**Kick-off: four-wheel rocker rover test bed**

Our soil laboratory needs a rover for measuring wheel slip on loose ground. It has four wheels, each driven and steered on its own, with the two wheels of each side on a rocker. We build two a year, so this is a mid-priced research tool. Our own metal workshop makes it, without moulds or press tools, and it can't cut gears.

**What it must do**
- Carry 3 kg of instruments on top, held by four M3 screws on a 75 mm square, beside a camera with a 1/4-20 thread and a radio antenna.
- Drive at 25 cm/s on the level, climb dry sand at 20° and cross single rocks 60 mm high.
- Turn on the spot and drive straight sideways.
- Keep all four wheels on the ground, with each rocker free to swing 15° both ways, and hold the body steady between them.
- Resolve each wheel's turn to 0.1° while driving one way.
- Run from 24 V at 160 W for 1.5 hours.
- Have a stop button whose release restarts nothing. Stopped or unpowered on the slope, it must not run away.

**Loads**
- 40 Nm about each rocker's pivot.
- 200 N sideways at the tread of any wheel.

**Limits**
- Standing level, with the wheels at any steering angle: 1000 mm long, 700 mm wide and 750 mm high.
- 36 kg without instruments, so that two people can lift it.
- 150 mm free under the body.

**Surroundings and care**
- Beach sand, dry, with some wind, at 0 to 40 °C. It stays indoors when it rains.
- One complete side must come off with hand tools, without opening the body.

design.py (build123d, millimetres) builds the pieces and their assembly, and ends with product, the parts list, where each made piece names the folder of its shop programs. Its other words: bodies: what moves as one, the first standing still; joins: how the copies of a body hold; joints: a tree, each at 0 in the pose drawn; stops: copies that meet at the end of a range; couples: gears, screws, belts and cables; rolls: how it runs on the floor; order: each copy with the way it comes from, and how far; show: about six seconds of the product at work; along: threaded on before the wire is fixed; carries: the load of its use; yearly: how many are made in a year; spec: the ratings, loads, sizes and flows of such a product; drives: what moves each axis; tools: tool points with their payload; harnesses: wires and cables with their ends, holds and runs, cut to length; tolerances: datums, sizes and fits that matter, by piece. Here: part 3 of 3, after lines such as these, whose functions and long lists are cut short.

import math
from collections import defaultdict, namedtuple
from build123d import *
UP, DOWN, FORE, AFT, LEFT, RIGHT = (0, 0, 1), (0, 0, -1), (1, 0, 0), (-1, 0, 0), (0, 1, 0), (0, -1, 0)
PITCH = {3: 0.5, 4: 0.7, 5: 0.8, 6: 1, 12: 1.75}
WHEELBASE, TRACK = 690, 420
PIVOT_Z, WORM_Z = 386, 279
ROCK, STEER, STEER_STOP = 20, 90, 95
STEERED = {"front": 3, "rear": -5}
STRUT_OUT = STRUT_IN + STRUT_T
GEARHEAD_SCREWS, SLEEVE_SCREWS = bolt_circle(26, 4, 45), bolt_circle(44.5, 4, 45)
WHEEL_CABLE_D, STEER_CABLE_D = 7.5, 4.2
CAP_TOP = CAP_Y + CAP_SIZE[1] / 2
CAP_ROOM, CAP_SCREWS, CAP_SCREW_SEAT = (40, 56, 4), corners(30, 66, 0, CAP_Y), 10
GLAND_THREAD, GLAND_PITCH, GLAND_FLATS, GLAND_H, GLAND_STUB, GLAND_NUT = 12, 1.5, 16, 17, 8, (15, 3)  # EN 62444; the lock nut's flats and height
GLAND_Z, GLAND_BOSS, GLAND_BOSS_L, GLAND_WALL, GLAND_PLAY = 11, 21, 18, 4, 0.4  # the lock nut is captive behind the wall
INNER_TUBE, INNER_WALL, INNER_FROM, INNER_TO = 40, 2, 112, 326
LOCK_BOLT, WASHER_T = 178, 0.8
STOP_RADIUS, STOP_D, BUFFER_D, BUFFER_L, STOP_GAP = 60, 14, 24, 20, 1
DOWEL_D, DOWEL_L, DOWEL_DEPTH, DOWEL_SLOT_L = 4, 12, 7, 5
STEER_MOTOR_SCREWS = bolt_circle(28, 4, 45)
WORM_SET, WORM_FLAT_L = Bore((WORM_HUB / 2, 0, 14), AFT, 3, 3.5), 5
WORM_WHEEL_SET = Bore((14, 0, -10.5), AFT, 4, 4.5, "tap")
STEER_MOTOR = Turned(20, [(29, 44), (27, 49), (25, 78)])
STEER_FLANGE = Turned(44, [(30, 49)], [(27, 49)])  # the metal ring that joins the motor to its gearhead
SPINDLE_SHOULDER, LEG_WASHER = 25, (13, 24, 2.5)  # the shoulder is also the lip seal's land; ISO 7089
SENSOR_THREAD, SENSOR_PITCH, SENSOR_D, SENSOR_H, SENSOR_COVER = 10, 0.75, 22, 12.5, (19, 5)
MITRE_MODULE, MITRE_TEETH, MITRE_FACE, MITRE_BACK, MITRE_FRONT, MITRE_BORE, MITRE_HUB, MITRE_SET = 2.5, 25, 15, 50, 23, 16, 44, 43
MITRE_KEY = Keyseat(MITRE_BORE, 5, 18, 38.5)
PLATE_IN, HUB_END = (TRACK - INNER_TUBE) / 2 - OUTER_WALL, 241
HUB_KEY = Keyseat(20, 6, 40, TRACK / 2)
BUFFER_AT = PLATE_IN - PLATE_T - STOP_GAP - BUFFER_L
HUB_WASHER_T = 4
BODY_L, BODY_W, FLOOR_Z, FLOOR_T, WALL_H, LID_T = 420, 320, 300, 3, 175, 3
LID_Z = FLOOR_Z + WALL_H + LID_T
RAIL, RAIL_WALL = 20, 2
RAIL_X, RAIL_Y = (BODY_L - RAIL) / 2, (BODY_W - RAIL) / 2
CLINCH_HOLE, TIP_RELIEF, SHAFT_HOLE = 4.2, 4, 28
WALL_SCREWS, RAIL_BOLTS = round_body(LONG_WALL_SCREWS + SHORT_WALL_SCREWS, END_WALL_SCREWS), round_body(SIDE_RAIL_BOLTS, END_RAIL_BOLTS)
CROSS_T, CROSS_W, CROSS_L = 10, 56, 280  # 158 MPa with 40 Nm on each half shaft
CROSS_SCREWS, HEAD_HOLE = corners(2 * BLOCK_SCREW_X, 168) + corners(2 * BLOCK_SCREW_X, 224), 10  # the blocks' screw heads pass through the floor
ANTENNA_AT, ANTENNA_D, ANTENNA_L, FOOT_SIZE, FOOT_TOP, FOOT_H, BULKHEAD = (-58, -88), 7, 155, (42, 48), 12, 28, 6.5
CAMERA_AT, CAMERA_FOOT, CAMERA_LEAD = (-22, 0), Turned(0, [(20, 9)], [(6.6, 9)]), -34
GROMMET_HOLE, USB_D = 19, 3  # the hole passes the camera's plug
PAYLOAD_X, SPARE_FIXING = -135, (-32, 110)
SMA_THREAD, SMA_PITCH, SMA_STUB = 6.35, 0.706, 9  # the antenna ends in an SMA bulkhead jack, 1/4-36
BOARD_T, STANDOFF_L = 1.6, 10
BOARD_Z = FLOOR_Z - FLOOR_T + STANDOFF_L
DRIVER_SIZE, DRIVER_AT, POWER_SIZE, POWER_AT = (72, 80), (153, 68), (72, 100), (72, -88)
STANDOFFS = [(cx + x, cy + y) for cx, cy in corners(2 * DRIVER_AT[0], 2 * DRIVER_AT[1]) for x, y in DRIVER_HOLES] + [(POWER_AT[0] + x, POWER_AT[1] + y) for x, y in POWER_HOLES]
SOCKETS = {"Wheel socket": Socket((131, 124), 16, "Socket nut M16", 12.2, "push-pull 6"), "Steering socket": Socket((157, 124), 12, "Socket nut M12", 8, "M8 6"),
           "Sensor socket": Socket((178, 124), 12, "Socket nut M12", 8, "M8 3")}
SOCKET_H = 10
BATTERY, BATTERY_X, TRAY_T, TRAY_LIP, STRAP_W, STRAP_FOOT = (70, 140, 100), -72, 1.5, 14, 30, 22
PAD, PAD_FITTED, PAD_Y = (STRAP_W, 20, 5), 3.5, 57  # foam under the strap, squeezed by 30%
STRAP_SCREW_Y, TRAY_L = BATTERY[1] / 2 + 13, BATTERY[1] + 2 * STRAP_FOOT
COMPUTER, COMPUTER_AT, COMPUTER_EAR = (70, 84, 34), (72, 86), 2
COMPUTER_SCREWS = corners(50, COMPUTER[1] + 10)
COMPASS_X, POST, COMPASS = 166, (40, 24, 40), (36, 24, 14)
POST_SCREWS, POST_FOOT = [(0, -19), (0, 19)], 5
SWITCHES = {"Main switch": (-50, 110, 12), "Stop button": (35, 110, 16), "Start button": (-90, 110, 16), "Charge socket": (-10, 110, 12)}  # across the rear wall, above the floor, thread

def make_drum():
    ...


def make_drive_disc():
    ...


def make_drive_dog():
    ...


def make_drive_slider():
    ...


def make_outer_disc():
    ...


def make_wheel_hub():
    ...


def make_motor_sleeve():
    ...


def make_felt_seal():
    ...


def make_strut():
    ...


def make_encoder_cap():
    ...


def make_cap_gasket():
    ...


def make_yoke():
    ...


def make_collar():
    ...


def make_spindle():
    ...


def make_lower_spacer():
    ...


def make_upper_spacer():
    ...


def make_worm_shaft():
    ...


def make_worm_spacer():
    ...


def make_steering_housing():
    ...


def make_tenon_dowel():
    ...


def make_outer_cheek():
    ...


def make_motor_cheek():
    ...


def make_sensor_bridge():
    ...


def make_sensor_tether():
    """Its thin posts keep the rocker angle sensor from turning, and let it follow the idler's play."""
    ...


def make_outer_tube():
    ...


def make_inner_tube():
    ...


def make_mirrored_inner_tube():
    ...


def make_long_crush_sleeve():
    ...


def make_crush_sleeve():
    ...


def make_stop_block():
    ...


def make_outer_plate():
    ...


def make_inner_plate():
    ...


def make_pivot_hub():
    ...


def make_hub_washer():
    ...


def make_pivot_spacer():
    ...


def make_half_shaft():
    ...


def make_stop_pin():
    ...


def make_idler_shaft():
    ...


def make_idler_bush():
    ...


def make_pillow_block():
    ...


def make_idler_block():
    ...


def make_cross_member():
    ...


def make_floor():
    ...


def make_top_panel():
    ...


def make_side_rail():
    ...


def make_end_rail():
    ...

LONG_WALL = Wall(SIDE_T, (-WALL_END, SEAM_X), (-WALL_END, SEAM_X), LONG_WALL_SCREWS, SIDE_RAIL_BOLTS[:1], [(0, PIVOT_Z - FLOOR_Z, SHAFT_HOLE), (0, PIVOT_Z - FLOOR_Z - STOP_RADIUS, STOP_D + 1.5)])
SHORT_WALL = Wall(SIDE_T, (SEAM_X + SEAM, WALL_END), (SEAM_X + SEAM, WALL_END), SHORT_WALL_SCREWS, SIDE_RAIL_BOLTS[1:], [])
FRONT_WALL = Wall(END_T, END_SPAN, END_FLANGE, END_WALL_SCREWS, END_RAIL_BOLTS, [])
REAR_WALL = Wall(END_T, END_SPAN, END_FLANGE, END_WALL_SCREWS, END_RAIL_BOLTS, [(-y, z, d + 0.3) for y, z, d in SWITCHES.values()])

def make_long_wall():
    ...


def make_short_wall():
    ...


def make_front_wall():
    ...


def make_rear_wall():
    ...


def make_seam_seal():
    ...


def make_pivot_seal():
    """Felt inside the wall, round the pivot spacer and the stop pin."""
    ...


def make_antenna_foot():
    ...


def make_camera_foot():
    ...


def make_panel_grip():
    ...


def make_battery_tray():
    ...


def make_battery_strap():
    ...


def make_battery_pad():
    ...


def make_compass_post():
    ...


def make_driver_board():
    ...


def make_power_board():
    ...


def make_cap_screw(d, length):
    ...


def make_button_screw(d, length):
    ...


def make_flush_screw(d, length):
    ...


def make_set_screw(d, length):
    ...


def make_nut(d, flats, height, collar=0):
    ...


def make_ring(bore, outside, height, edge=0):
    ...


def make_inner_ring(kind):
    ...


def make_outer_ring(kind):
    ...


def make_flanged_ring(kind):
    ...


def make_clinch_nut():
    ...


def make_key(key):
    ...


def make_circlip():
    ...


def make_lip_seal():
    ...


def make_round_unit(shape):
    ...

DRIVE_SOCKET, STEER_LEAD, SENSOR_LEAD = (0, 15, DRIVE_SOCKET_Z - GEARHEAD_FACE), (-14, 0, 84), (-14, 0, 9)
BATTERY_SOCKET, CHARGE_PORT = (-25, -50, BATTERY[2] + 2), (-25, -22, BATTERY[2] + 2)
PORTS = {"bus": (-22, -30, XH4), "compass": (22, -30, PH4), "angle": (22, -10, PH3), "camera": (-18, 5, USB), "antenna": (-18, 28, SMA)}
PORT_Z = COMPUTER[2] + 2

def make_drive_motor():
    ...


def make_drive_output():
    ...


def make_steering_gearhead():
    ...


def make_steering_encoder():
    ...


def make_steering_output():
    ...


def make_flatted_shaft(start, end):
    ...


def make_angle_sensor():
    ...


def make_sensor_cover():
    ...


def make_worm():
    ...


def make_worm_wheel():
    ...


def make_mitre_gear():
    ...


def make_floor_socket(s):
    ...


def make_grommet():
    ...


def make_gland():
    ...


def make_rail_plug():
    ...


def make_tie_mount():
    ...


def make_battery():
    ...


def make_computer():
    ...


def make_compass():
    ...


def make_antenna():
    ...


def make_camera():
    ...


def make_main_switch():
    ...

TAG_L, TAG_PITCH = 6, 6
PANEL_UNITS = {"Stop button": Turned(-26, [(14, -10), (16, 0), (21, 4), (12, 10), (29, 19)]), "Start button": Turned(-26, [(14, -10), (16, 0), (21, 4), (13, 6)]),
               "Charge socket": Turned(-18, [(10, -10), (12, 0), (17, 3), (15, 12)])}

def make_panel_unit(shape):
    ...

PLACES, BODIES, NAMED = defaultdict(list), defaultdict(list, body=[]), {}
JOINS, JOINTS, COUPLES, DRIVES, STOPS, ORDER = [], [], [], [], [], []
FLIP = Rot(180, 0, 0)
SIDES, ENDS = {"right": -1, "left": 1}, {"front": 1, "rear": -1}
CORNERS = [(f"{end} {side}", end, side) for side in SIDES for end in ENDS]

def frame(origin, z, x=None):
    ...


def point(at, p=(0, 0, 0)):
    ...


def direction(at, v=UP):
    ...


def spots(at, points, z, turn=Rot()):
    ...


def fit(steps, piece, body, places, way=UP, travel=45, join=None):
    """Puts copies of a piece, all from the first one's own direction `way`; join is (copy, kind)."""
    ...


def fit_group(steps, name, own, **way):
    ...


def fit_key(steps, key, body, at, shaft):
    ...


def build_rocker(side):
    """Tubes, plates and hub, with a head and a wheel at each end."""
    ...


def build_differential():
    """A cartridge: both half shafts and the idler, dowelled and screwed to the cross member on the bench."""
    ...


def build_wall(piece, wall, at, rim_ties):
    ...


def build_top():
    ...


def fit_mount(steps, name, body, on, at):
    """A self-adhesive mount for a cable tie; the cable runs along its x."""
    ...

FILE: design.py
def build_rover():
    steps, deck, under = [], Pos(0, 0, FLOOR_Z), -FLOOR_T - RAIL_WALL
    floor = fit(steps, "Floor", "body", deck * Pos(0, 0, -FLOOR_T))
    for half in (Rot(), Rot(0, 0, 180)):
        fit(steps, "Side rail", "body", half * deck * Pos(0, -RAIL_Y, -FLOOR_T - RAIL / 2), DOWN)
        fit(steps, "End rail", "body", half * deck * Pos(RAIL_X, 0, -FLOOR_T - RAIL / 2) * Rot(0, 0, 90), DOWN)
    fit(steps, "Cap screw M3x5", "body", spots(deck, RAIL_BOLTS, under, FLIP))
    for e in ENDS.values():
        for k, s in enumerate(SIDES.values(), 1):
            fit(steps, "Rail plug", "body", deck * frame((e * BODY_L / 2, s * RAIL_Y, -FLOOR_T - RAIL / 2), (e, 0, 0), UP), travel=20, join=(f"Side rail-{k}", "press"))
    fit(steps, "Standoff", "body", spots(deck, STANDOFFS, -FLOOR_T), DOWN, join=(floor, "press"))
    for piece, s in SOCKETS.items():
        holes = [(ENDS[end] * s.at[0], SIDES[side] * s.at[1]) for _, end, side in CORNERS]
        fit(steps, piece, "body", spots(deck, holes, 0))
        fit(steps, s.nut, "body", spots(deck, holes, -FLOOR_T, FLIP))
    fit_group(steps, "differential", build_differential(), **{"from": UP, "travel": 40})
    fit(steps, "Button screw M5x12", "body", spots(deck, CROSS_SCREWS, -FLOOR_T, FLIP))
    for name, x, y, z, turn in FLOOR_MOUNTS:
        fit_mount(steps, name, "body", NAMED["cross member"] if z else floor, deck * Pos(x, y, z) * Rot(0, 0, turn))
    fit(steps, "Driver board", "body", [Pos(ENDS[end] * DRIVER_AT[0], SIDES[side] * DRIVER_AT[1], BOARD_Z) * Rot(0, 0, 90 - 90 * SIDES[side]) for _, end, side in CORNERS])
    fit(steps, "Power board", "body", Pos(*POWER_AT, BOARD_Z))
    NAMED["boards"] = fit(steps, "Cap screw M3x8", "body", spots(Pos(), STANDOFFS, BOARD_Z + BOARD_T))
    computer, post, battery = deck * Pos(*COMPUTER_AT), deck * Pos(COMPASS_X, 0), deck * Pos(BATTERY_X, 0)
    fit(steps, "Computer", "body", computer)
    fit(steps, "Cap screw M3x5", "body", spots(computer, COMPUTER_SCREWS, COMPUTER_EAR))
    bracket = fit(steps, "Compass post", "body", post)
    fit(steps, "Cap screw M3x8", "body", spots(post, POST_SCREWS, POST_FOOT))
    fit(steps, "Compass", "body", post * Pos(0, 0, POST[2]), join=(bracket, "glue"))
    fit(steps, "Battery tray", "body", battery)
    pack, feet = fit(steps, "Battery", "body", battery * Pos(0, 0, TRAY_T)), [(0, -STRAP_SCREW_Y), (0, STRAP_SCREW_Y)]
    fit(steps, "Battery pad", "body", spots(battery, [(0, -PAD_Y), (0, PAD_Y)], TRAY_T + BATTERY[2]), join=(pack, "glue"))
    fit(steps, "Battery strap", "body", battery * Pos(0, 0, TRAY_T), travel=120)
    fit(steps, "Cap screw M4x12", "body", spots(battery, feet, 2 * TRAY_T))
    fit(steps, "Lock nut M4", "body", spots(battery, feet, -FLOOR_T, FLIP))
    for side, half, end_piece, end_wall in (("right", Rot(), "Front wall", FRONT_WALL), ("left", Rot(0, 0, 180), "Rear wall", REAR_WALL)):
        along, across = half * deck * Pos(0, -BODY_W / 2), half * deck * Pos(BODY_L / 2, 0) * Rot(0, 0, 90)
        for name, piece, wall, at in ((f"{side} long wall", "Long wall", LONG_WALL, along), (f"{side} short wall", "Short wall", SHORT_WALL, along), (end_piece.lower(), end_piece, end_wall, across)):
            fit_group(steps, name, build_wall(piece, wall, at, RIM_TIES if name == "left long wall" else {}), **{"from": direction(at, RIGHT), "travel": 130})
    NAMED["walls"] = fit(steps, "Cap screw M3x10", "body", spots(deck, WALL_SCREWS, under, FLIP))
    for side, s in SIDES.items():
        rocker, at = f"{side} rocker", frame((0, 0, PIVOT_Z), (0, s, 0), UP)
        buffer = fit(steps, "Stop buffer", "body", at * Pos(-STOP_RADIUS, 0, BUFFER_AT), join=(NAMED[side, "pin"], "glue"))
        fit(steps, "Pivot spacer", rocker, at, travel=135)
        fit_key(steps, HUB_KEY, rocker, at, NAMED[side, "shaft"])
        fit_group(steps, f"{side} side", build_rocker(side), **{"from": (0, s, 0), "travel": 180})
        fit(steps, "Hub washer", rocker, at * Pos(0, 0, HUB_END))
        fit(steps, "Lock nut M12", rocker, at * Pos(0, 0, HUB_END + HUB_WASHER_T))
        STOPS.extend({"joint": rocker, "at": angle, "between": [NAMED[side, "stop"], buffer]} for angle in (-ROCK, ROCK))
    for corner, end, side in CORNERS:
        tube, arm = NAMED[corner, "arm"]
        inward = SIDES[side] * ENDS[end]
        fit_mount(steps, (corner, "steering tie"), f"{side} rocker", tube, arm * frame((STEER_TIE, 0, inward * INNER_TUBE / 2), (0, 0, inward), LEFT))
        if end == "front":
            fit_mount(steps, (corner, "wheel tie"), f"{side} rocker", tube, arm * frame((WHEEL_TIE, -INNER_TUBE / 2, 0), RIGHT, (0, 0, -inward)))
    for corner, _, _ in CORNERS:
        # The cap is threaded on the cable before the motor's plug is crimped on; once that is plugged, it slides down, and the gland is tightened
        own, leg, cap = [], f"{corner} steering", NAMED[corner, "axle"] * Pos(0, 0, STRUT_OUT)
        shell = fit(own, "Encoder cap", leg, cap)
        fit(own, "Gland nut", leg, cap * frame((0, CAP_TOP - GLAND_WALL, GLAND_Z), RIGHT, DOWN), FORE, 25)
        NAMED[corner, "gland"] = fit(own, "Cable gland", leg, cap * frame((0, CAP_TOP, GLAND_Z), LEFT, FORE))
        fit(own, "Cap gasket", leg, cap, DOWN, join=(shell, "glue"))
        fit_group(steps, f"{corner} cap", own, **{"from": direction(cap), "travel": 45})
        fit(steps, "Cap screw M3x16", leg, spots(cap, CAP_SCREWS, CAP_SCREW_SEAT))
    fit_group(steps, "top", build_top(), **{"from": UP, "travel": 50})
    fit(steps, "Panel screw", "body", spots(Pos(), WALL_SCREWS, LID_Z))
    ORDER.extend(steps)


STEER_TIE, WHEEL_TIE = 291, 280  # along the arm
FLOOR_MOUNTS = [("supply tie", 0, -83, CROSS_T, 0), ("rear tie", 0, -109, CROSS_T, 0), ("front tie", 104, 0, 0, 90), ("tail tie", -135, -8, 0, 90)]
LID_MOUNTS = [("camera tie", -78, 120, 140), ("antenna first tie", -125, -25, 100), ("antenna tie", -116, 115, 125)]
RIM_TIE_X, RIM_TIES = 65, {"camera": 452, "antenna": 428}  # on the left wall, where the lid's leads plug in
build_rover()

# ======== Wiring
# Rails: battery 24 V, 25 A, through the main switch to the power board; 15.8 A with all eight motors at their limits. The pack is charged by its own port, from the rear wall.
#   VM, 24 V, 15.2 A: 20 A fuse and 30 A relay, then 3.8 A to each corner behind its own 5 A fuse.
#   VL, 24 V, 0.6 A, always on, fused ahead of VM: computer, stop circuit, and each driver board's 5 V converter.
#   RUN, 24 V, 0.1 A: VL through the stop button, set by the start button and held by a relay. When it drops, the VM relay opens,
#     each driver's own relay takes both motors off their bridges and shorts them, and its controller clears its commands.
# Each driver board: J1 bus cable; J2 wheel motor (1.6 A, limited to 2.5) and its encoder, by the wheel socket;
#   J3 steering motor (0.8 A, limited to 1.3) and its encoder, by the steering socket, and the angle sensor, by the sensor socket.
# Computer: RS-485 to the drivers, compass, rocker angle sensor, USB camera, antenna.

HARNESSES, LID_LOOPS = [], (200, 235)  # camera, antenna
REAR_LOOP = 510  # rear wheel cable, floor socket to cap: hangs slack at full lock with the rocker on its stop


def plug(on, by, at, mouth, out, row):
    return {"on": on, "by": by, "at": point(at, mouth), "out": direction(at, out), "row": direction(at, row)}


def port(name, by):
    return plug("Computer-1", by, Pos(*COMPUTER_AT, FLOOR_Z), (*PORTS[name][:2], PORT_Z), UP, FORE)


def header(board, ref, **more):
    return {"board": board, "ref": ref, **more}


def tied(name, bundle):
    mount, at = NAMED[name]
    return {"tie": mount, "at": point(at, (0, 0, 4.7 + bundle / 2)), "along": direction(at, FORE)}


def lead(on, at, mouth, out):
    return {"on": on, "by": "lead", "at": point(at, mouth), "out": direction(at, out), "pitch": 0.6}


def wires(a, b, cores, first=1):
    return [[net, f"{a}.{first + k}", f"{b}.{k + 1}", kind, amps] for k, (net, kind, amps) in enumerate(cores)]


def motor_cores(m, power, signal, amps):
    return [(f"{m}M1", f"{power} red", amps), (f"{m}M2", f"{power} black", amps), ("+5V", f"{signal} orange", 0.03), ("GND", f"{signal} brown", 0.03), (f"{m}A", f"{signal} white", 0.01), (f"{m}B", f"{signal} green", 0.01)]


def sensor_cores(size):
    return [("+5V", f"{size} orange", 0.01), ("ANGLE", f"{size} yellow", 0.01), ("GND", f"{size} brown", 0.01)]


RS_A, RS_B = ("RS_A", "AWG26 white", 0.02), ("RS_B", "AWG26 blue", 0.02)
LOGIC_CORES = [("VL", "AWG24 orange", 0.3), ("GND", "AWG24 brown", 0.3), RS_A, RS_B]
WHEEL_CORES, STEER_CORES = motor_cores("W", "AWG24 silicone", "AWG26 silicone", 2.5), motor_cores("S", "AWG26 silicone", "AWG28 silicone", 1.3)
ANGLE_CORES = sensor_cores("AWG28 silicone")


def bus_pair(a, b, *pins):
    """RS-485 as a twisted pair of its own, beside the motor supply."""
    return {"kind": "1x2x0.14 twisted pair", "d": 2.2, "from": a, "to": b, "cores": [[net, pin, pin, kind.split()[-1], amps] for pin, (net, kind, amps) in zip(pins, (RS_A, RS_B))]}


def wire_corner(k, corner, end, side):
    e, s, board = ENDS[end], SIDES[side], f"Driver board-{k}"
    near = lambda x, y, z: [e * x, s * y, z]
    hole = lambda piece: Pos(*near(*SOCKETS[piece].at, FLOOR_Z))
    above = lambda piece: lead(f"{piece}-{k}", hole(piece), (0, 0, SOCKET_H), UP)
    below = lambda piece: plug(f"{piece}-{k}", SOCKETS[piece].plug, hole(piece), (0, 0, -SOCKET_H), DOWN, FORE)
    HARNESSES.append({"name": f"{corner} wheel socket", "after": NAMED["boards"], "ends": {"board": header(board, "J2"), "socket": above("Wheel socket")},
                      "runs": [["board", 75, "socket"]], "wires": wires("board", "socket", WHEEL_CORES)})
    HARNESSES.append({"name": f"{corner} steering sockets", "after": NAMED["boards"],
                      "ends": {"board": header(board, "J3"), "motor": above("Steering socket"), "sensor": above("Sensor socket")},
                      "runs": [["board", 55, "motor"], ["board", 65, "sensor"]], "wires": wires("board", "motor", STEER_CORES) + wires("board", "sensor", ANGLE_CORES, 7)})
    axle, after = NAMED[corner, "axle"], NAMED["rear left", "steering tie"][0]
    holds = {"cap": {"by": NAMED[corner, "gland"], "at": point(axle, (0, CAP_TOP, STRUT_OUT + GLAND_Z)), "along": UP, "after": f"@{corner} cap"}}
    if end == "front":
        holds["arm"] = tied((corner, "wheel tie"), WHEEL_CABLE_D)
        holds["arm"]["along"] = [0, 0.9 * s, -0.4]
        holds["arm"]["at"][2] -= 3
        loop = [275, near(160, 126, 200), near(215, 155, 262), "arm", 345, near(220, 245, 240), near(220, 268, 185), near(245, 292, 148), near(290, 302, 162), near(325, 294, 183), "cap"]
    else:
        loop = [REAR_LOOP, near(165, 160, 210), near(245, 250, 210), near(310, 285, 205), "cap"]
    motor, at = NAMED[corner, "drive"]
    HARNESSES.append({"name": f"{corner} wheel", "after": after, "holds": holds,
                      "ends": {"plug": below("Wheel socket"), "motor": {**plug(motor, "JST XH 6", at, DRIVE_SOCKET, LEFT, FORE), "fitted_in_place": True}},
                      "runs": [{"via": ["plug", *loop], "cover": "white conduit 5"}, ["cap", 30, "motor"]], "wires": wires("plug", "motor", WHEEL_CORES)})
    (encoder, face), (sensor, top) = NAMED[corner, "encoder"], NAMED[corner, "sensor"]
    HARNESSES.append({"name": f"{corner} steering", "after": after,
                      "ends": {"motor plug": below("Steering socket"), "sensor plug": below("Sensor socket"), "motor": lead(encoder, face, STEER_LEAD, AFT), "sensor": lead(sensor, top, SENSOR_LEAD, AFT)},
                      "holds": {"arm": tied((corner, "steering tie"), STEER_CABLE_D), "can": {"tie": NAMED[corner, "motor can"], "at": point(face, (-14.6, 0, 60)), "along": direction(face)}},
                      "runs": [{"via": ["motor plug", 240, near(190, 135, 212), near(232, 172, 250), "arm"], "cover": "white sleeve"},
                               {"via": ["sensor plug", 225, near(203, 135, 216), near(234, 170, 250), "arm"], "cover": "white sleeve"},
                               {"via": ["arm", 150, near(290, 175, 310), near(345, 165, 285), "can", 65, point(face, (-35, 0, 76)), "motor"], "cover": "white sleeve"},
                               {"via": ["arm", 100, near(285, 185, 328), "sensor"], "cover": "white sleeve"}],
                      "wires": wires("motor plug", "motor", STEER_CORES) + wires("sensor plug", "sensor", ANGLE_CORES)})


def wire_body():
    power, after, pack = "Power board-1", NAMED["walls"], Pos(BATTERY_X, 0, FLOOR_Z + TRAY_T)

    def tabs(name, piece, kind, depth, pitch):
        y, z, _ = SWITCHES[piece]
        return {f"{name}{k}": {"on": f"{piece}-1", "by": kind, "at": [depth - BODY_L / 2, y, FLOOR_Z + z + way * pitch / 2], "out": FORE} for k, way in ((1, 1), (2, -1))}

    tags = lambda name, piece: tabs(name, piece, "solder", TAG_L - PANEL_UNITS[piece].start, TAG_PITCH)
    HARNESSES.append({"name": "supply", "after": after, "holds": {"tie": tied("supply tie", 9.5), "wall": tied("stop tie", 2.8), "fork": {"at": [-85, -90, 420], "along": [-0.8, 0, 0.6]}},
                      "ends": {"pack": plug("Battery-1", "XT60", pack, BATTERY_SOCKET, UP, LEFT), "board": header(power, "J1"), "buttons": header(power, "J2"),
                               **tabs("main", "Main switch", "spade 6.3", 22, 18), **tags("stop", "Stop button"), **tags("start", "Start button")},
                      "runs": [["board", 105, "tie"], ["buttons", 80, "tie"], {"via": ["tie", 150, [-45, -88, 370], "fork"], "cover": "braid"},
                               ["fork", 100, "pack"], ["fork", 110, "main1"], ["fork", 115, "main2"],
                               ["fork", 150, "wall"], *([hold, length, f"{name}{k}"] for hold, length, name in (("wall", 95, "stop"), ("fork", 105, "start")) for k in (1, 2))],
                      "wires": [["PACK", "pack.2", "main1.1", "AWG12 silicone red", 15.8], ["VBAT", "main2.1", "board.2", "AWG12 silicone red", 15.8], ["GND", "pack.1", "board.1", "AWG12 silicone black", 15.8],
                                ["VL", "buttons.1", "stop1.1", "AWG24 orange", 0.1], ["ARMED", "buttons.2", "stop2.1", "AWG24 violet", 0.1],
                                ["ARMED", "buttons.3", "start1.1", "AWG24 violet", 0.1], ["RUN", "buttons.4", "start2.1", "AWG24 yellow", 0.1]]})
    HARNESSES.append({"name": "charge", "after": after, "ends": {"pack": plug("Battery-1", "XT30", pack, CHARGE_PORT, UP, LEFT), **tags("socket", "Charge socket")},
                      "runs": [["pack", 115, "socket1"], ["pack", 120, "socket2"]],
                      "wires": [["CHARGE+", "pack.2", "socket1.1", "AWG20 silicone red", 4], ["CHARGE-", "pack.1", "socket2.1", "AWG20 silicone black", 4]]})
    ends, cores, pairs = {}, {}, {}
    for k in range(1, 5):
        a, b = f"out{k}", f"driver{k}"
        ends.update({a: header(power, f"J{k + 2}", keyed="any outlet serves any corner"), b: header(f"Driver board-{k}", "J1")})
        cores[k] = [[net, f"{a}.{pin}", f"{b}.{pin}", kind, amps]
                    for pin, net, kind, amps in ((1, f"VM{k}>VM", "AWG20 red", 3.8), (2, "VL", "AWG24 orange", 0.05), (4, "GND", "AWG20 black", 3.9), (5, "RUN", "AWG24 yellow", 0.02))]
        pairs[k] = bus_pair(a, b, "3", "6")
    sleeved = lambda *via: {"via": list(via), "cover": "braid"}
    for name, ks, holds, runs in (
            ("front right bus", [1], {}, [sleeved("out1", 130, "driver1")]),
            ("front left bus", [3], {"tie": tied("front tie", 5)}, [sleeved("out3", 85, "tie", 85, "driver3")]),
            ("rear bus", [2, 4], {"tie": tied("rear tie", 7), "tail": tied("tail tie", 5), "fork": {"at": [-122, -85, 355], "along": [-0.6, 0.8, 0]}},
             [sleeved("out2", 110, "tie"), sleeved("out4", 115, "tie"), sleeved("tie", 140, "fork"), sleeved("fork", 75, "driver2"), sleeved("fork", 100, "tail", 70, "driver4")])):
        HARNESSES.append({"name": name, "after": after, "ends": {f"{a}{k}": ends[f"{a}{k}"] for k in ks for a in ("out", "driver")}, "holds": holds, "runs": runs,
                          "wires": [w for k in ks for w in cores[k]], "cables": [pairs[k] for k in ks]})
    sensor, top = NAMED["rock sensor"]
    compass = plug("Compass-1", "JST PH 4", Pos(COMPASS_X, 0, FLOOR_Z + POST[2]), (0, 0, COMPASS[2] + 2), UP, FORE)
    for name, length, a, b, leads in (("computer", 170, header(power, "J7"), port("bus", "JST XH 4"), LOGIC_CORES),
                              ("compass", 125, port("compass", "JST PH 4"), compass, [(net, f"AWG26 {colour}", 0.05) for net, colour in (("+5V", "orange"), ("GND", "brown"), ("TX", "white"), ("RX", "green"))]),
                              ("rocker angle", 105, port("angle", "JST PH 3"), lead(sensor, top, SENSOR_LEAD, AFT), sensor_cores("AWG26"))):
        HARNESSES.append({"name": name, "after": after, "ends": {"a": a, "b": b}, "runs": [{"via": ["a", length, "b"], "cover": "twisted"}], "wires": wires("a", "b", leads)})
    camera = lead("Camera-1", Pos(*CAMERA_AT, LID_Z), (CAMERA_LEAD, 0, 3), DOWN)
    antenna = plug("Antenna-1", "SMA", Pos(*ANTENNA_AT, LID_Z), (0, 0, -LID_T - SMA_STUB), DOWN, FORE)
    # Extensions from the computer end in inline sockets under the rim. The lid's own leads plug in there, on loops
    # that let it be lifted 150 mm or stood on its left edge, and are too short to reach the gears
    for name, reach, run, by, far, cable in (
            ("camera", (160, 26), [LID_LOOPS[0], [-60, 142, 425], [-105, 138, 410], [-108, 140, 452], "camera tie", 140], "USB-A", camera, {"kind": "USB cable", "d": USB_D, "amps": 0.2}),
            ("antenna", (135, 36), [LID_LOOPS[1], [-70, 146, 398], [-135, 146, 400], [-142, 144, 450], "antenna tie", 146, "antenna first tie", 135], "SMA", antenna, {"kind": "RG178 coax", "d": 1.8})):
        rim, mouth = tied(f"{name} rim tie", cable["d"]), [RIM_TIE_X - 50, BODY_W / 2 - 11, RIM_TIES[name]]
        HARNESSES.append({"name": f"{name} extension", "after": after, "ends": {"a": port(name, by), "b": {"by": by, "at": mouth, "out": FORE, "mates": f"{name}.a"}},
                          "holds": {"rim": rim}, "runs": [["a", reach[0], "rim", reach[1], "b"]], "cables": [{**cable, "from": "a", "to": "b"}]})
        HARNESSES.append({"name": name, "after": NAMED["antenna tie"][0], "ends": {"a": {"by": by, "at": mouth, "out": AFT, "mates": f"{name} extension.b", "after": "@top"}, "b": far},
                          "holds": {tie: tied(tie, cable["d"]) for tie in run if isinstance(tie, str)}, "runs": [["a", *run, "b"]], "cables": [{**cable, "from": "a", "to": "b"}]})


for number, place in enumerate(CORNERS, 1):
    wire_corner(number, *place)
wire_body()

# ======== Pieces

ALU, SHEET, TUBE, BRONZE, STAINLESS = "aluminium 6061-T6", "aluminium 5052-H32", "aluminium 6063-T6", "phosphor bronze", "stainless steel 303"
GOLD, BLUE = "gold", "#6f9fee paint"
MADE = {
    (ALU, "aluminium"): ["Drum", "Drive disc", "Outer disc", "Wheel hub", "Motor sleeve", "Strut", "Yoke", "Collar", "Steering housing", "Outer cheek", "Motor cheek",
                         "Sensor bridge", "Outer plate", "Inner plate", "Pivot hub", "Pivot spacer", "Lower spacer", "Upper spacer", "Pillow block", "Idler block", "Cross member", "Floor", "Stop block"],
    (TUBE, "aluminium"): ["Outer tube", "Inner tube", "Mirrored inner tube", "Side rail", "End rail"],
    (SHEET, GOLD): ["Long wall", "Short wall", "Front wall", "Rear wall"],
    (SHEET, BLUE): ["Top panel"],
    (SHEET, "aluminium"): ["Battery tray", "Battery strap"],
    (STAINLESS, "stainless steel"): ["Worm spacer", "Hub washer", "Crush sleeve", "Long crush sleeve", "Tenon dowel"],
    ("alloy steel 42CrMo4", "nickel"): ["Spindle", "Half shaft", "Idler shaft", "Stop pin", "Worm shaft", "Drive dog"],  # from quenched and tempered bar
    (BRONZE, "bronze"): ["Idler bush"],
    ("felt", "grey felt"): ["Felt seal", "Pivot seal"],
    ("foam", "black rubber"): ["Battery pad", "Seam seal", "Cap gasket"],
    ("PA12", "#565c62 plastic"): ["Encoder cap"],
    ("PA12", "white plastic"): ["Antenna foot", "Compass post", "Sensor tether"],
    ("PA12", "black plastic"): ["Panel grip"],
    ("acetal (POM)", "black plastic"): ["Camera foot", "Drive slider"],
    ("FR4", "green"): ["Driver board", "Power board"],
}


def thread(male, d, pitch, z0, z1, x=0, y=0):
    return {"male": male, "d": d, "pitch": pitch, "from": [x, y, z0], "to": [x, y, z1]}


def unit(name, finish, material, grams, *threads):
    return {"bought": name, "finish": finish, "material": material, "grams": grams, "threads": list(threads)}


def cross_thread(bore):
    return {"male": False, "d": bore.d, "pitch": PITCH[bore.d], "from": list(bore.at), "to": [bore.at[0] - bore.depth, *bore.at[1:]]}


# 16 lines give 15744 counts a wheel's turn, and a controller 17000 edges a second from both its motors at full speed
DRIVE_UNIT = "DC gear motor 24 V 30 W, 32 mm planetary 246:1 for 8 Nm and 12 Nm peak, 16-line encoder"
STEER_UNIT = "DC gear motor 24 V 20 W, 34 mm planetary 27:1 with double-flat shaft, 16-line encoder, sealed lead with M8 plug"
SENSOR_UNIT = "sealed conductive plastic potentiometer 10k, 22 mm, 340 degrees, with locating peg, lead with M8 plug"
CAMERA_UNIT = "USB camera 5 V 1 W with tilt head"
THIN_BEARING, WORM_BEARING = "sealed ball bearing 6809-2RS 45x58x7", "sealed flanged ball bearing F698-2RS 8x19x6"
STANDARD = {
    **{f"Cap screw {size}": f"ISO4762 {size}" for size in ("M3x5", "M3x8", "M3x10", "M3x12", "M3x16", "M3x30", "M4x12", "M4x55", "M5x16", "M5x20")},
    **{f"Flush screw {size}": f"ISO10642 {size}" for size in ("M3x8", "M3x10", "M4x12", "M4x16", "M4x60")},
    **{f"Button screw {size}": f"ISO7380 {size}" for size in ("M5x12",)},
    **{f"Set screw {size}": f"ISO4026 {size}" for size in ("M3x3", "M3x5", "M4x5", "M4x10")},
    **{f"Lock nut {size}": f"ISO10511 {size}" for size in ("M4", "M12")},
    **{f"Bearing {kind} {ring}": f"BEARING {kind}" for kind in ("6002", "6004") for ring in ("inner", "outer")},  # sealed, 2RS
    "Thin nut M12x1": "ISO4035 M12x1", "Nut M12x1": "ISO4032 M12x1", "Washer M4": "ISO7089 M4",
    "Dowel 4x12": "ISO2338 4x12",  # hardened, to ISO 8734, which has the same sizes
    "Clinch nut M3": "CLINCH M3", "Standoff": "STANDOFF M3x10",
}
PIECES = {
    **{name: {"folder": name.lower().replace(" ", "_"), "material": material, "finish": finish} for (material, finish), names in MADE.items() for name in names},
    **{name: {"bought": size, "finish": "stainless steel"} for name, size in STANDARD.items()},
    **{f"Key {w}x{length}": unit(f"parallel key DIN 6885 A {w}x{w}x{length}", "steel", "steel C45", grams) for w, length, grams in ((5, 18, 3), (6, 40, 11))},
    "Hardened washer M12": unit("hardened plain washer 13x24x2.5, 300 HV, zinc flake coated", "zinc steel", "steel C45", 6),
    "Panel screw": {"bought": "ISO10642 M3x8", "finish": BLUE},
    "Blanking screw": {"bought": "ISO7380 M3x6", "finish": "blackened steel"},
    "Worm": unit("stock worm, module 1.25, single start, case-hardened and ground, bore 8", "steel", "case-hardening steel 16MnCr5", 42, cross_thread(WORM_SET)),
    "Worm wheel": unit("stock throated worm wheel, module 1.25, 38 teeth, for 10 Nm, bore 15 with keyway", "bronze", BRONZE, 200, cross_thread(WORM_WHEEL_SET)),
    "Bearing F698 inner": unit(WORM_BEARING, "steel", "bearing steel 100Cr6", 3),
    "Bearing F698 outer": unit(WORM_BEARING, "steel", "bearing steel 100Cr6", 5),
    "Bearing 6809 inner": unit(THIN_BEARING, "steel", "bearing steel 100Cr6", 15),
    "Bearing 6809 outer": unit(THIN_BEARING, "steel", "bearing steel 100Cr6", 25),
    "Circlip": {**unit("circlip DIN 471 45x1.75", "blackened steel", "spring steel", 7), "flexible": True},
    "Lip seal": unit("shaft lip seal 25x32x4 NBR", "black rubber", "rubber NBR", 2),
    "Stop buffer": unit("polyurethane buffer sleeve 14x24x20, 95 Shore A", "black rubber", "rubber PU", 7),
    "Grommet": unit("slit grommet for a 19 mm hole, 3 mm panel and 3 mm cable", "black rubber", "rubber EPDM", 2),
    "Cable gland": unit("gland M12x1.5 for closed conduit of 7.5 mm, IP68, with profile seal and O-ring", "#565c62 plastic", "PA6", 4, thread(True, GLAND_THREAD, GLAND_PITCH, 0, -GLAND_STUB)),
    "Gland nut": unit("lock nut M12x1.5 for cable glands", "steel", "brass", 2, thread(False, GLAND_THREAD, GLAND_PITCH, 0, GLAND_NUT[1])),
    "Drive motor": unit(DRIVE_UNIT, "black paint", "steel", 380, *[thread(False, 3, 0.5, 0, 6, *p) for p in GEARHEAD_SCREWS]),
    "Drive output": unit(DRIVE_UNIT, "steel", "steel", 15),
    "Steering gearhead": unit(STEER_UNIT, "steel", "steel", 105, *[thread(False, 3, 0.5, 0, 6, *p) for p in STEER_MOTOR_SCREWS]),
    "Steering motor": unit(STEER_UNIT, "#1c2233 paint", "steel", 125),
    "Steering motor flange": unit(STEER_UNIT, "aluminium", "aluminium", 2),
    "Steering encoder": unit(STEER_UNIT, "steel", "aluminium", 12),
    "Steering output": unit(STEER_UNIT, "steel", "steel", 3),
    "Angle sensor": unit(SENSOR_UNIT, "black plastic", "plastic", 18, thread(True, SENSOR_THREAD, SENSOR_PITCH, 0, -5)),
    "Angle sensor cover": unit(SENSOR_UNIT, "aluminium", "aluminium", 3),
    "Angle sensor shaft": unit(SENSOR_UNIT, "steel", "steel", 4),
    "Mitre gear": unit("stock mitre gear, module 2.5, 25 teeth, hardened, bore 16 with keyway", "blackened steel", "steel C45", 340,
                       {"male": False, "d": 4, "pitch": 0.7, "from": [MITRE_HUB / 2, 0, MITRE_SET], "to": [MITRE_BORE / 2 + 2.3, 0, MITRE_SET]}),
    "Sensor nut": unit("potentiometer nut M10x0.75", "steel", "brass", 1, thread(False, SENSOR_THREAD, SENSOR_PITCH, 0, 2.4)),
    **{name: unit(f"sealed panel socket {s.plug}-pole, rear mounting, with leads", "nickel", "brass", 14, thread(True, s.thread, 1, 0, -SOCKET_H)) for name, s in SOCKETS.items()},
    **{f"Socket nut M{d}": unit(f"socket nut M{d}x1", "nickel", "brass C360", grams, thread(False, d, 1, 0, 3)) for d, grams in ((12, 1.3), (16, 2.5))},
    "Rail plug": unit("ribbed plug for square tube 20x20x2", "black plastic", "LDPE", 2),
    "Tie mount": unit("self-adhesive cable tie mount 19 x 19", "white plastic", "PA6", 1),
    "Battery": unit("lithium-ion battery pack 24 V 10 Ah with protection board, thermistor, 25 A fuse and a 5 A fused charge port", "dark blue plastic", "plastic", 1700),
    "Computer": unit("fanless computer 9 to 36 V 6 W with Wi-Fi, GPS receiver, RS-485 and analogue input", "dark grey paint", "aluminium", 260),
    "Compass": unit("fluxgate compass and tilt module 5 V 0.2 W", "black plastic", "ABS", 20),
    "Antenna": unit("rod antenna for Wi-Fi and GPS with SMA bulkhead jack", "white plastic", "ASA", 25, thread(True, SMA_THREAD, SMA_PITCH, -FOOT_H, -FOOT_H - LID_T - SMA_STUB)),
    "Antenna nut": unit("SMA bulkhead nut 1/4-36", "steel", "brass", 1, thread(False, SMA_THREAD, SMA_PITCH, 0, 2)),
    "Camera": unit(CAMERA_UNIT, "#15192a plastic", "plastic", 110, thread(False, 6.35, 1.27, 0, 9)),
    "Camera lens": unit(CAMERA_UNIT, "chrome", "glass", 6),
    "Camera tilt screw": unit(CAMERA_UNIT, "chrome", "steel", 2),
    "Camera screw": unit("socket cap screw 1/4-20 x 3/4", "stainless steel", "stainless steel 304", 7, thread(True, 6.35, 1.27, 0, -19)),
    "Main switch": unit("toggle switch 30 V DC 25 A, M12 bush", "steel", "plastic", 22, thread(True, 12, 0.75, 0, 9)),
    "Switch nut": unit("switch nut M12x0.75", "steel", "brass", 2, thread(False, 12, 0.75, 0, 3)),
    "Stop button": unit("latching emergency stop button 16 mm, 30 V 3 A, normally closed", "red plastic", "plastic", 20, thread(True, 16, 1, 0, -10)),
    "Start button": unit("sealed push button 16 mm, 30 V 3 A, normally open", "green plastic", "plastic", 14, thread(True, 16, 1, 0, -10)),
    "Charge socket": unit("sealed DC panel socket 5.5 x 2.1, 30 V 5 A, with cap", "black plastic", "plastic", 8, thread(True, 12, 0.75, 0, -10)),
    "Button nut": unit("button nut M16x1", "black plastic", "PA6", 1, thread(False, 16, 1, 0, 4)),
}


def copies(piece, shape):
    return [at * shape for at in PLACES[piece]]


if __name__ == "__main__":
    assembly = Compound(children=[
        *copies("Drum", make_drum()),  # Drum
        *copies("Drive disc", make_drive_disc()),  # Drive disc
        *copies("Outer disc", make_outer_disc()),  # Outer disc
        *copies("Wheel hub", make_wheel_hub()),  # Wheel hub
        *copies("Motor sleeve", make_motor_sleeve()),  # Motor sleeve
        *copies("Strut", make_strut()),  # Strut
        *copies("Yoke", make_yoke()),  # Yoke
        *copies("Collar", make_collar()),  # Collar
        *copies("Steering housing", make_steering_housing()),  # Steering housing
        *copies("Outer cheek", make_outer_cheek()),  # Outer cheek
        *copies("Motor cheek", make_motor_cheek()),  # Motor cheek
        *copies("Sensor bridge", make_sensor_bridge()),  # Sensor bridge
        *copies("Outer plate", make_outer_plate()),  # Outer plate
        *copies("Inner plate", make_inner_plate()),  # Inner plate
        *copies("Pivot hub", make_pivot_hub()),  # Pivot hub
        *copies("Pivot spacer", make_pivot_spacer()),  # Pivot spacer
        *copies("Lower spacer", make_lower_spacer()),  # Lower spacer
        *copies("Upper spacer", make_upper_spacer()),  # Upper spacer
        *copies("Pillow block", make_pillow_block()),  # Pillow block
        *copies("Idler block", make_idler_block()),  # Idler block
        *copies("Cross member", make_cross_member()),  # Cross member
        *copies("Floor", make_floor()),  # Floor
        *copies("Outer tube", make_outer_tube()),  # Outer tube
        *copies("Inner tube", make_inner_tube()),  # Inner tube
        *copies("Mirrored inner tube", make_mirrored_inner_tube()),  # Mirrored inner tube
        *copies("Side rail", make_side_rail()),  # Side rail
        *copies("End rail", make_end_rail()),  # End rail
        *copies("Long wall", make_long_wall()),  # Long wall
        *copies("Short wall", make_short_wall()),  # Short wall
        *copies("Front wall", make_front_wall()),  # Front wall
        *copies("Rear wall", make_rear_wall()),  # Rear wall
        *copies("Top panel", make_top_panel()),  # Top panel
        *copies("Battery tray", make_battery_tray()),  # Battery tray
        *copies("Battery strap", make_battery_strap()),  # Battery strap
        *copies("Worm", make_worm()),  # Worm
        *copies("Hub washer", make_hub_washer()),  # Hub washer
        *copies("Crush sleeve", make_crush_sleeve()),  # Crush sleeve
        *copies("Long crush sleeve", make_long_crush_sleeve()),  # Long crush sleeve
        *copies("Tenon dowel", make_tenon_dowel()),  # Tenon dowel
        *copies("Spindle", make_spindle()),  # Spindle
        *copies("Half shaft", make_half_shaft()),  # Half shaft
        *copies("Idler shaft", make_idler_shaft()),  # Idler shaft
        *copies("Stop pin", make_stop_pin()),  # Stop pin
        *copies("Worm wheel", make_worm_wheel()),  # Worm wheel
        *copies("Worm shaft", make_worm_shaft()),  # Worm shaft
        *copies("Worm spacer", make_worm_spacer()),  # Worm spacer
        *copies("Drive dog", make_drive_dog()),  # Drive dog
        *copies("Drive slider", make_drive_slider()),  # Drive slider
        *copies("Stop block", make_stop_block()),  # Stop block
        *copies("Sensor tether", make_sensor_tether()),  # Sensor tether
        *copies("Seam seal", make_seam_seal()),  # Seam seal
        *copies("Pivot seal", make_pivot_seal()),  # Pivot seal
        *copies("Idler bush", make_idler_bush()),  # Idler bush
        *copies("Felt seal", make_felt_seal()),  # Felt seal
        *copies("Battery pad", make_battery_pad()),  # Battery pad
        *copies("Encoder cap", make_encoder_cap()),  # Encoder cap
        *copies("Cap gasket", make_cap_gasket()),  # Cap gasket
        *copies("Antenna foot", make_antenna_foot()),  # Antenna foot
        *copies("Compass post", make_compass_post()),  # Compass post
        *copies("Panel grip", make_panel_grip()),  # Panel grip
        *copies("Camera foot", make_camera_foot()),  # Camera foot
        *copies("Driver board", make_driver_board()),  # Driver board
        *copies("Power board", make_power_board()),  # Power board
        *copies("Cap screw M3x5", make_cap_screw(3, 5)),  # Cap screw M3x5
        *copies("Cap screw M3x8", make_cap_screw(3, 8)),  # Cap screw M3x8
        *copies("Cap screw M3x10", make_cap_screw(3, 10)),  # Cap screw M3x10
        *copies("Cap screw M3x12", make_cap_screw(3, 12)),  # Cap screw M3x12
        *copies("Cap screw M3x16", make_cap_screw(3, 16)),  # Cap screw M3x16
        *copies("Cap screw M3x30", make_cap_screw(3, 30)),  # Cap screw M3x30
        *copies("Cap screw M4x12", make_cap_screw(4, 12)),  # Cap screw M4x12
        *copies("Cap screw M4x55", make_cap_screw(4, 55)),  # Cap screw M4x55
        *copies("Cap screw M5x16", make_cap_screw(5, 16)),  # Cap screw M5x16
        *copies("Cap screw M5x20", make_cap_screw(5, 20)),  # Cap screw M5x20
        *copies("Flush screw M3x8", make_flush_screw(3, 8)),  # Flush screw M3x8
        *copies("Flush screw M3x10", make_flush_screw(3, 10)),  # Flush screw M3x10
        *copies("Flush screw M4x12", make_flush_screw(4, 12)),  # Flush screw M4x12
        *copies("Flush screw M4x16", make_flush_screw(4, 16)),  # Flush screw M4x16
        *copies("Flush screw M4x60", make_flush_screw(4, 60)),  # Flush screw M4x60
        *copies("Button screw M5x12", make_button_screw(5, 12)),  # Button screw M5x12
        *copies("Set screw M3x3", make_set_screw(3, 3)),  # Set screw M3x3
        *copies("Set screw M3x5", make_set_screw(3, 5)),  # Set screw M3x5
        *copies("Set screw M4x5", make_set_screw(4, 5)),  # Set screw M4x5
        *copies("Set screw M4x10", make_set_screw(4, 10)),  # Set screw M4x10
        *copies("Lock nut M4", make_nut(4, 7, 3.2, 5)),  # Lock nut M4
        *copies("Lock nut M12", make_nut(12, 18, 10.8, 14.4)),  # Lock nut M12
        *copies("Bearing 6002 inner", make_inner_ring("6002")),  # Bearing 6002 inner
        *copies("Bearing 6002 outer", make_outer_ring("6002")),  # Bearing 6002 outer
        *copies("Bearing 6004 inner", make_inner_ring("6004")),  # Bearing 6004 inner
        *copies("Bearing 6004 outer", make_outer_ring("6004")),  # Bearing 6004 outer
        *copies("Thin nut M12x1", make_nut(12, 18, 6)),  # Thin nut M12x1
        *copies("Nut M12x1", make_nut(12, 18, 10.8)),  # Nut M12x1
        *copies("Hardened washer M12", make_ring(*LEG_WASHER)),  # Hardened washer M12
        *copies("Antenna nut", make_nut(SMA_THREAD, 9.5, 2)),  # Antenna nut
        *copies("Sensor nut", make_nut(SENSOR_THREAD, 13, 2.4)),  # Sensor nut
        *copies("Washer M4", make_ring(4.3, 9, WASHER_T)),  # Washer M4
        *copies("Dowel 4x12", make_ring(0, DOWEL_D, DOWEL_L, 0.4)),  # Dowel 4x12
        *copies("Clinch nut M3", make_clinch_nut()),  # Clinch nut M3
        *copies("Standoff", make_ring(3, CLINCH_HOLE, STANDOFF_L)),  # Standoff
        *copies("Key 5x18", make_key(MITRE_KEY)),  # Key 5x18
        *copies("Key 6x40", make_key(HUB_KEY)),  # Key 6x40
        *copies("Panel screw", make_flush_screw(3, 8)),  # Panel screw
        *copies("Blanking screw", make_button_screw(3, 6)),  # Blanking screw
        *copies("Bearing F698 inner", make_inner_ring("F698")),  # Bearing F698 inner
        *copies("Bearing F698 outer", make_flanged_ring("F698")),  # Bearing F698 outer
        *copies("Bearing 6809 inner", make_inner_ring("6809")),  # Bearing 6809 inner
        *copies("Bearing 6809 outer", make_outer_ring("6809")),  # Bearing 6809 outer
        *copies("Circlip", make_circlip()),  # Circlip
        *copies("Lip seal", make_lip_seal()),  # Lip seal
        *copies("Stop buffer", make_ring(STOP_D, BUFFER_D, BUFFER_L)),  # Stop buffer
        *copies("Grommet", make_grommet()),  # Grommet
        *copies("Cable gland", make_gland()),  # Cable gland
        *copies("Gland nut", make_nut(GLAND_THREAD, *GLAND_NUT)),  # Gland nut

        *copies("Drive motor", make_drive_motor()),  # Drive motor
        *copies("Drive output", make_drive_output()),  # Drive output
        *copies("Steering gearhead", make_steering_gearhead()),  # Steering gearhead
        *copies("Steering motor", make_round_unit(STEER_MOTOR)),  # Steering motor
        *copies("Steering motor flange", make_round_unit(STEER_FLANGE)),  # Steering motor flange
        *copies("Steering encoder", make_steering_encoder()),  # Steering encoder
        *copies("Steering output", make_steering_output()),  # Steering output
        *copies("Angle sensor", make_angle_sensor()),  # Angle sensor
        *copies("Angle sensor cover", make_sensor_cover()),  # Angle sensor cover
        *copies("Angle sensor shaft", make_flatted_shaft(-13, 5.95)),  # Angle sensor shaft
        *copies("Mitre gear", make_mitre_gear()),  # Mitre gear
        *copies("Wheel socket", make_floor_socket(SOCKETS["Wheel socket"])),  # Wheel socket
        *copies("Steering socket", make_floor_socket(SOCKETS["Steering socket"])),  # Steering socket
        *copies("Sensor socket", make_floor_socket(SOCKETS["Sensor socket"])),  # Sensor socket
        *copies("Socket nut M12", make_nut(12, 14, 3)),  # Socket nut M12
        *copies("Socket nut M16", make_nut(16, 19, 3)),  # Socket nut M16
        *copies("Rail plug", make_rail_plug()),  # Rail plug
        *copies("Tie mount", make_tie_mount()),  # Tie mount
        *copies("Battery", make_battery()),  # Battery
        *copies("Computer", make_computer()),  # Computer
        *copies("Compass", make_compass()),  # Compass
        *copies("Antenna", make_antenna()),  # Antenna
        *copies("Camera", make_camera()),  # Camera
        *copies("Camera lens", make_ring(0, 14, 9, 1.5)),  # Camera lens
        *copies("Camera tilt screw", make_ring(0, 9, 4, 1)),  # Camera tilt screw
        *copies("Camera screw", make_cap_screw(6.35, 19)),  # Camera screw
        *copies("Main switch", make_main_switch()),  # Main switch
        *copies("Switch nut", make_nut(12, 15, 3)),  # Switch nut
        *copies("Stop button", make_panel_unit(PANEL_UNITS["Stop button"])),  # Stop button
        *copies("Start button", make_panel_unit(PANEL_UNITS["Start button"])),  # Start button
        *copies("Charge socket", make_panel_unit(PANEL_UNITS["Charge socket"])),  # Charge socket
        *copies("Button nut", make_nut(16, 19, 4)),  # Button nut
    ])

STRAIGHT = {f"{corner} steering": -STEERED[end] for corner, end, _ in CORNERS}
SPOT_TURN = math.degrees(math.atan2(WHEELBASE, TRACK))
RUT = 5

product = {
    "name": "Four-wheel rocker rover test bed",
    "yearly": 2,
    "pieces": PIECES,
    "bodies": dict(BODIES),
    "joins": JOINS,
    "joints": JOINTS,
    "couples": COUPLES,
    "stops": STOPS,
    "drives": DRIVES,
    "rolls": {"along": FORE, "wheels": [[f"{corner} wheel", NAMED[corner, "drum"]] for corner, _, _ in CORNERS]},
    "tools": [{"on": "Top panel-1", "at": [PAYLOAD_X, 0, LID_Z], "payload_kg": 3}],
    "carries": [{"on": ["Top panel-1"], "newtons": 30}],
    # Each tenon is screwed into its own tube and both are reamed in one pass; they are numbered, and stay a pair
    "tolerances": {"together": [["Steering housing", tube] for tube in ("Inner tube", "Mirrored inner tube")]},
    "harnesses": HARNESSES,
    "order": ORDER,
    "show": [
        {"move": STRAIGHT, "seconds": 0.2},
        {"move": {"roll": 120, "right rocker": RUT}, "seconds": 0.5},
        {"move": {"roll": 300, "right rocker": -RUT}, "seconds": 0.7},
        {"move": {"roll": 400, "right rocker": 0}, "seconds": 0.4},
        {"move": {f"{corner} steering": -ENDS[end] * SIDES[side] * SPOT_TURN - STEERED[end] for corner, end, side in CORNERS}, "seconds": 1.3},
        {"move": {f"{corner} steering": 40 - STEERED[end] for corner, end, _ in CORNERS}, "seconds": 2.2},
        {"move": STRAIGHT, "seconds": 0.9},
        {"move": {"roll": 0}, "seconds": 1.5},
    ],
    "spec": {"grams": 28500, "volts": 24, "watts": 160, "run_hours": 1.5,
             "loads": [{"joint": "right rocker", "newton_metres": 40}]},
}
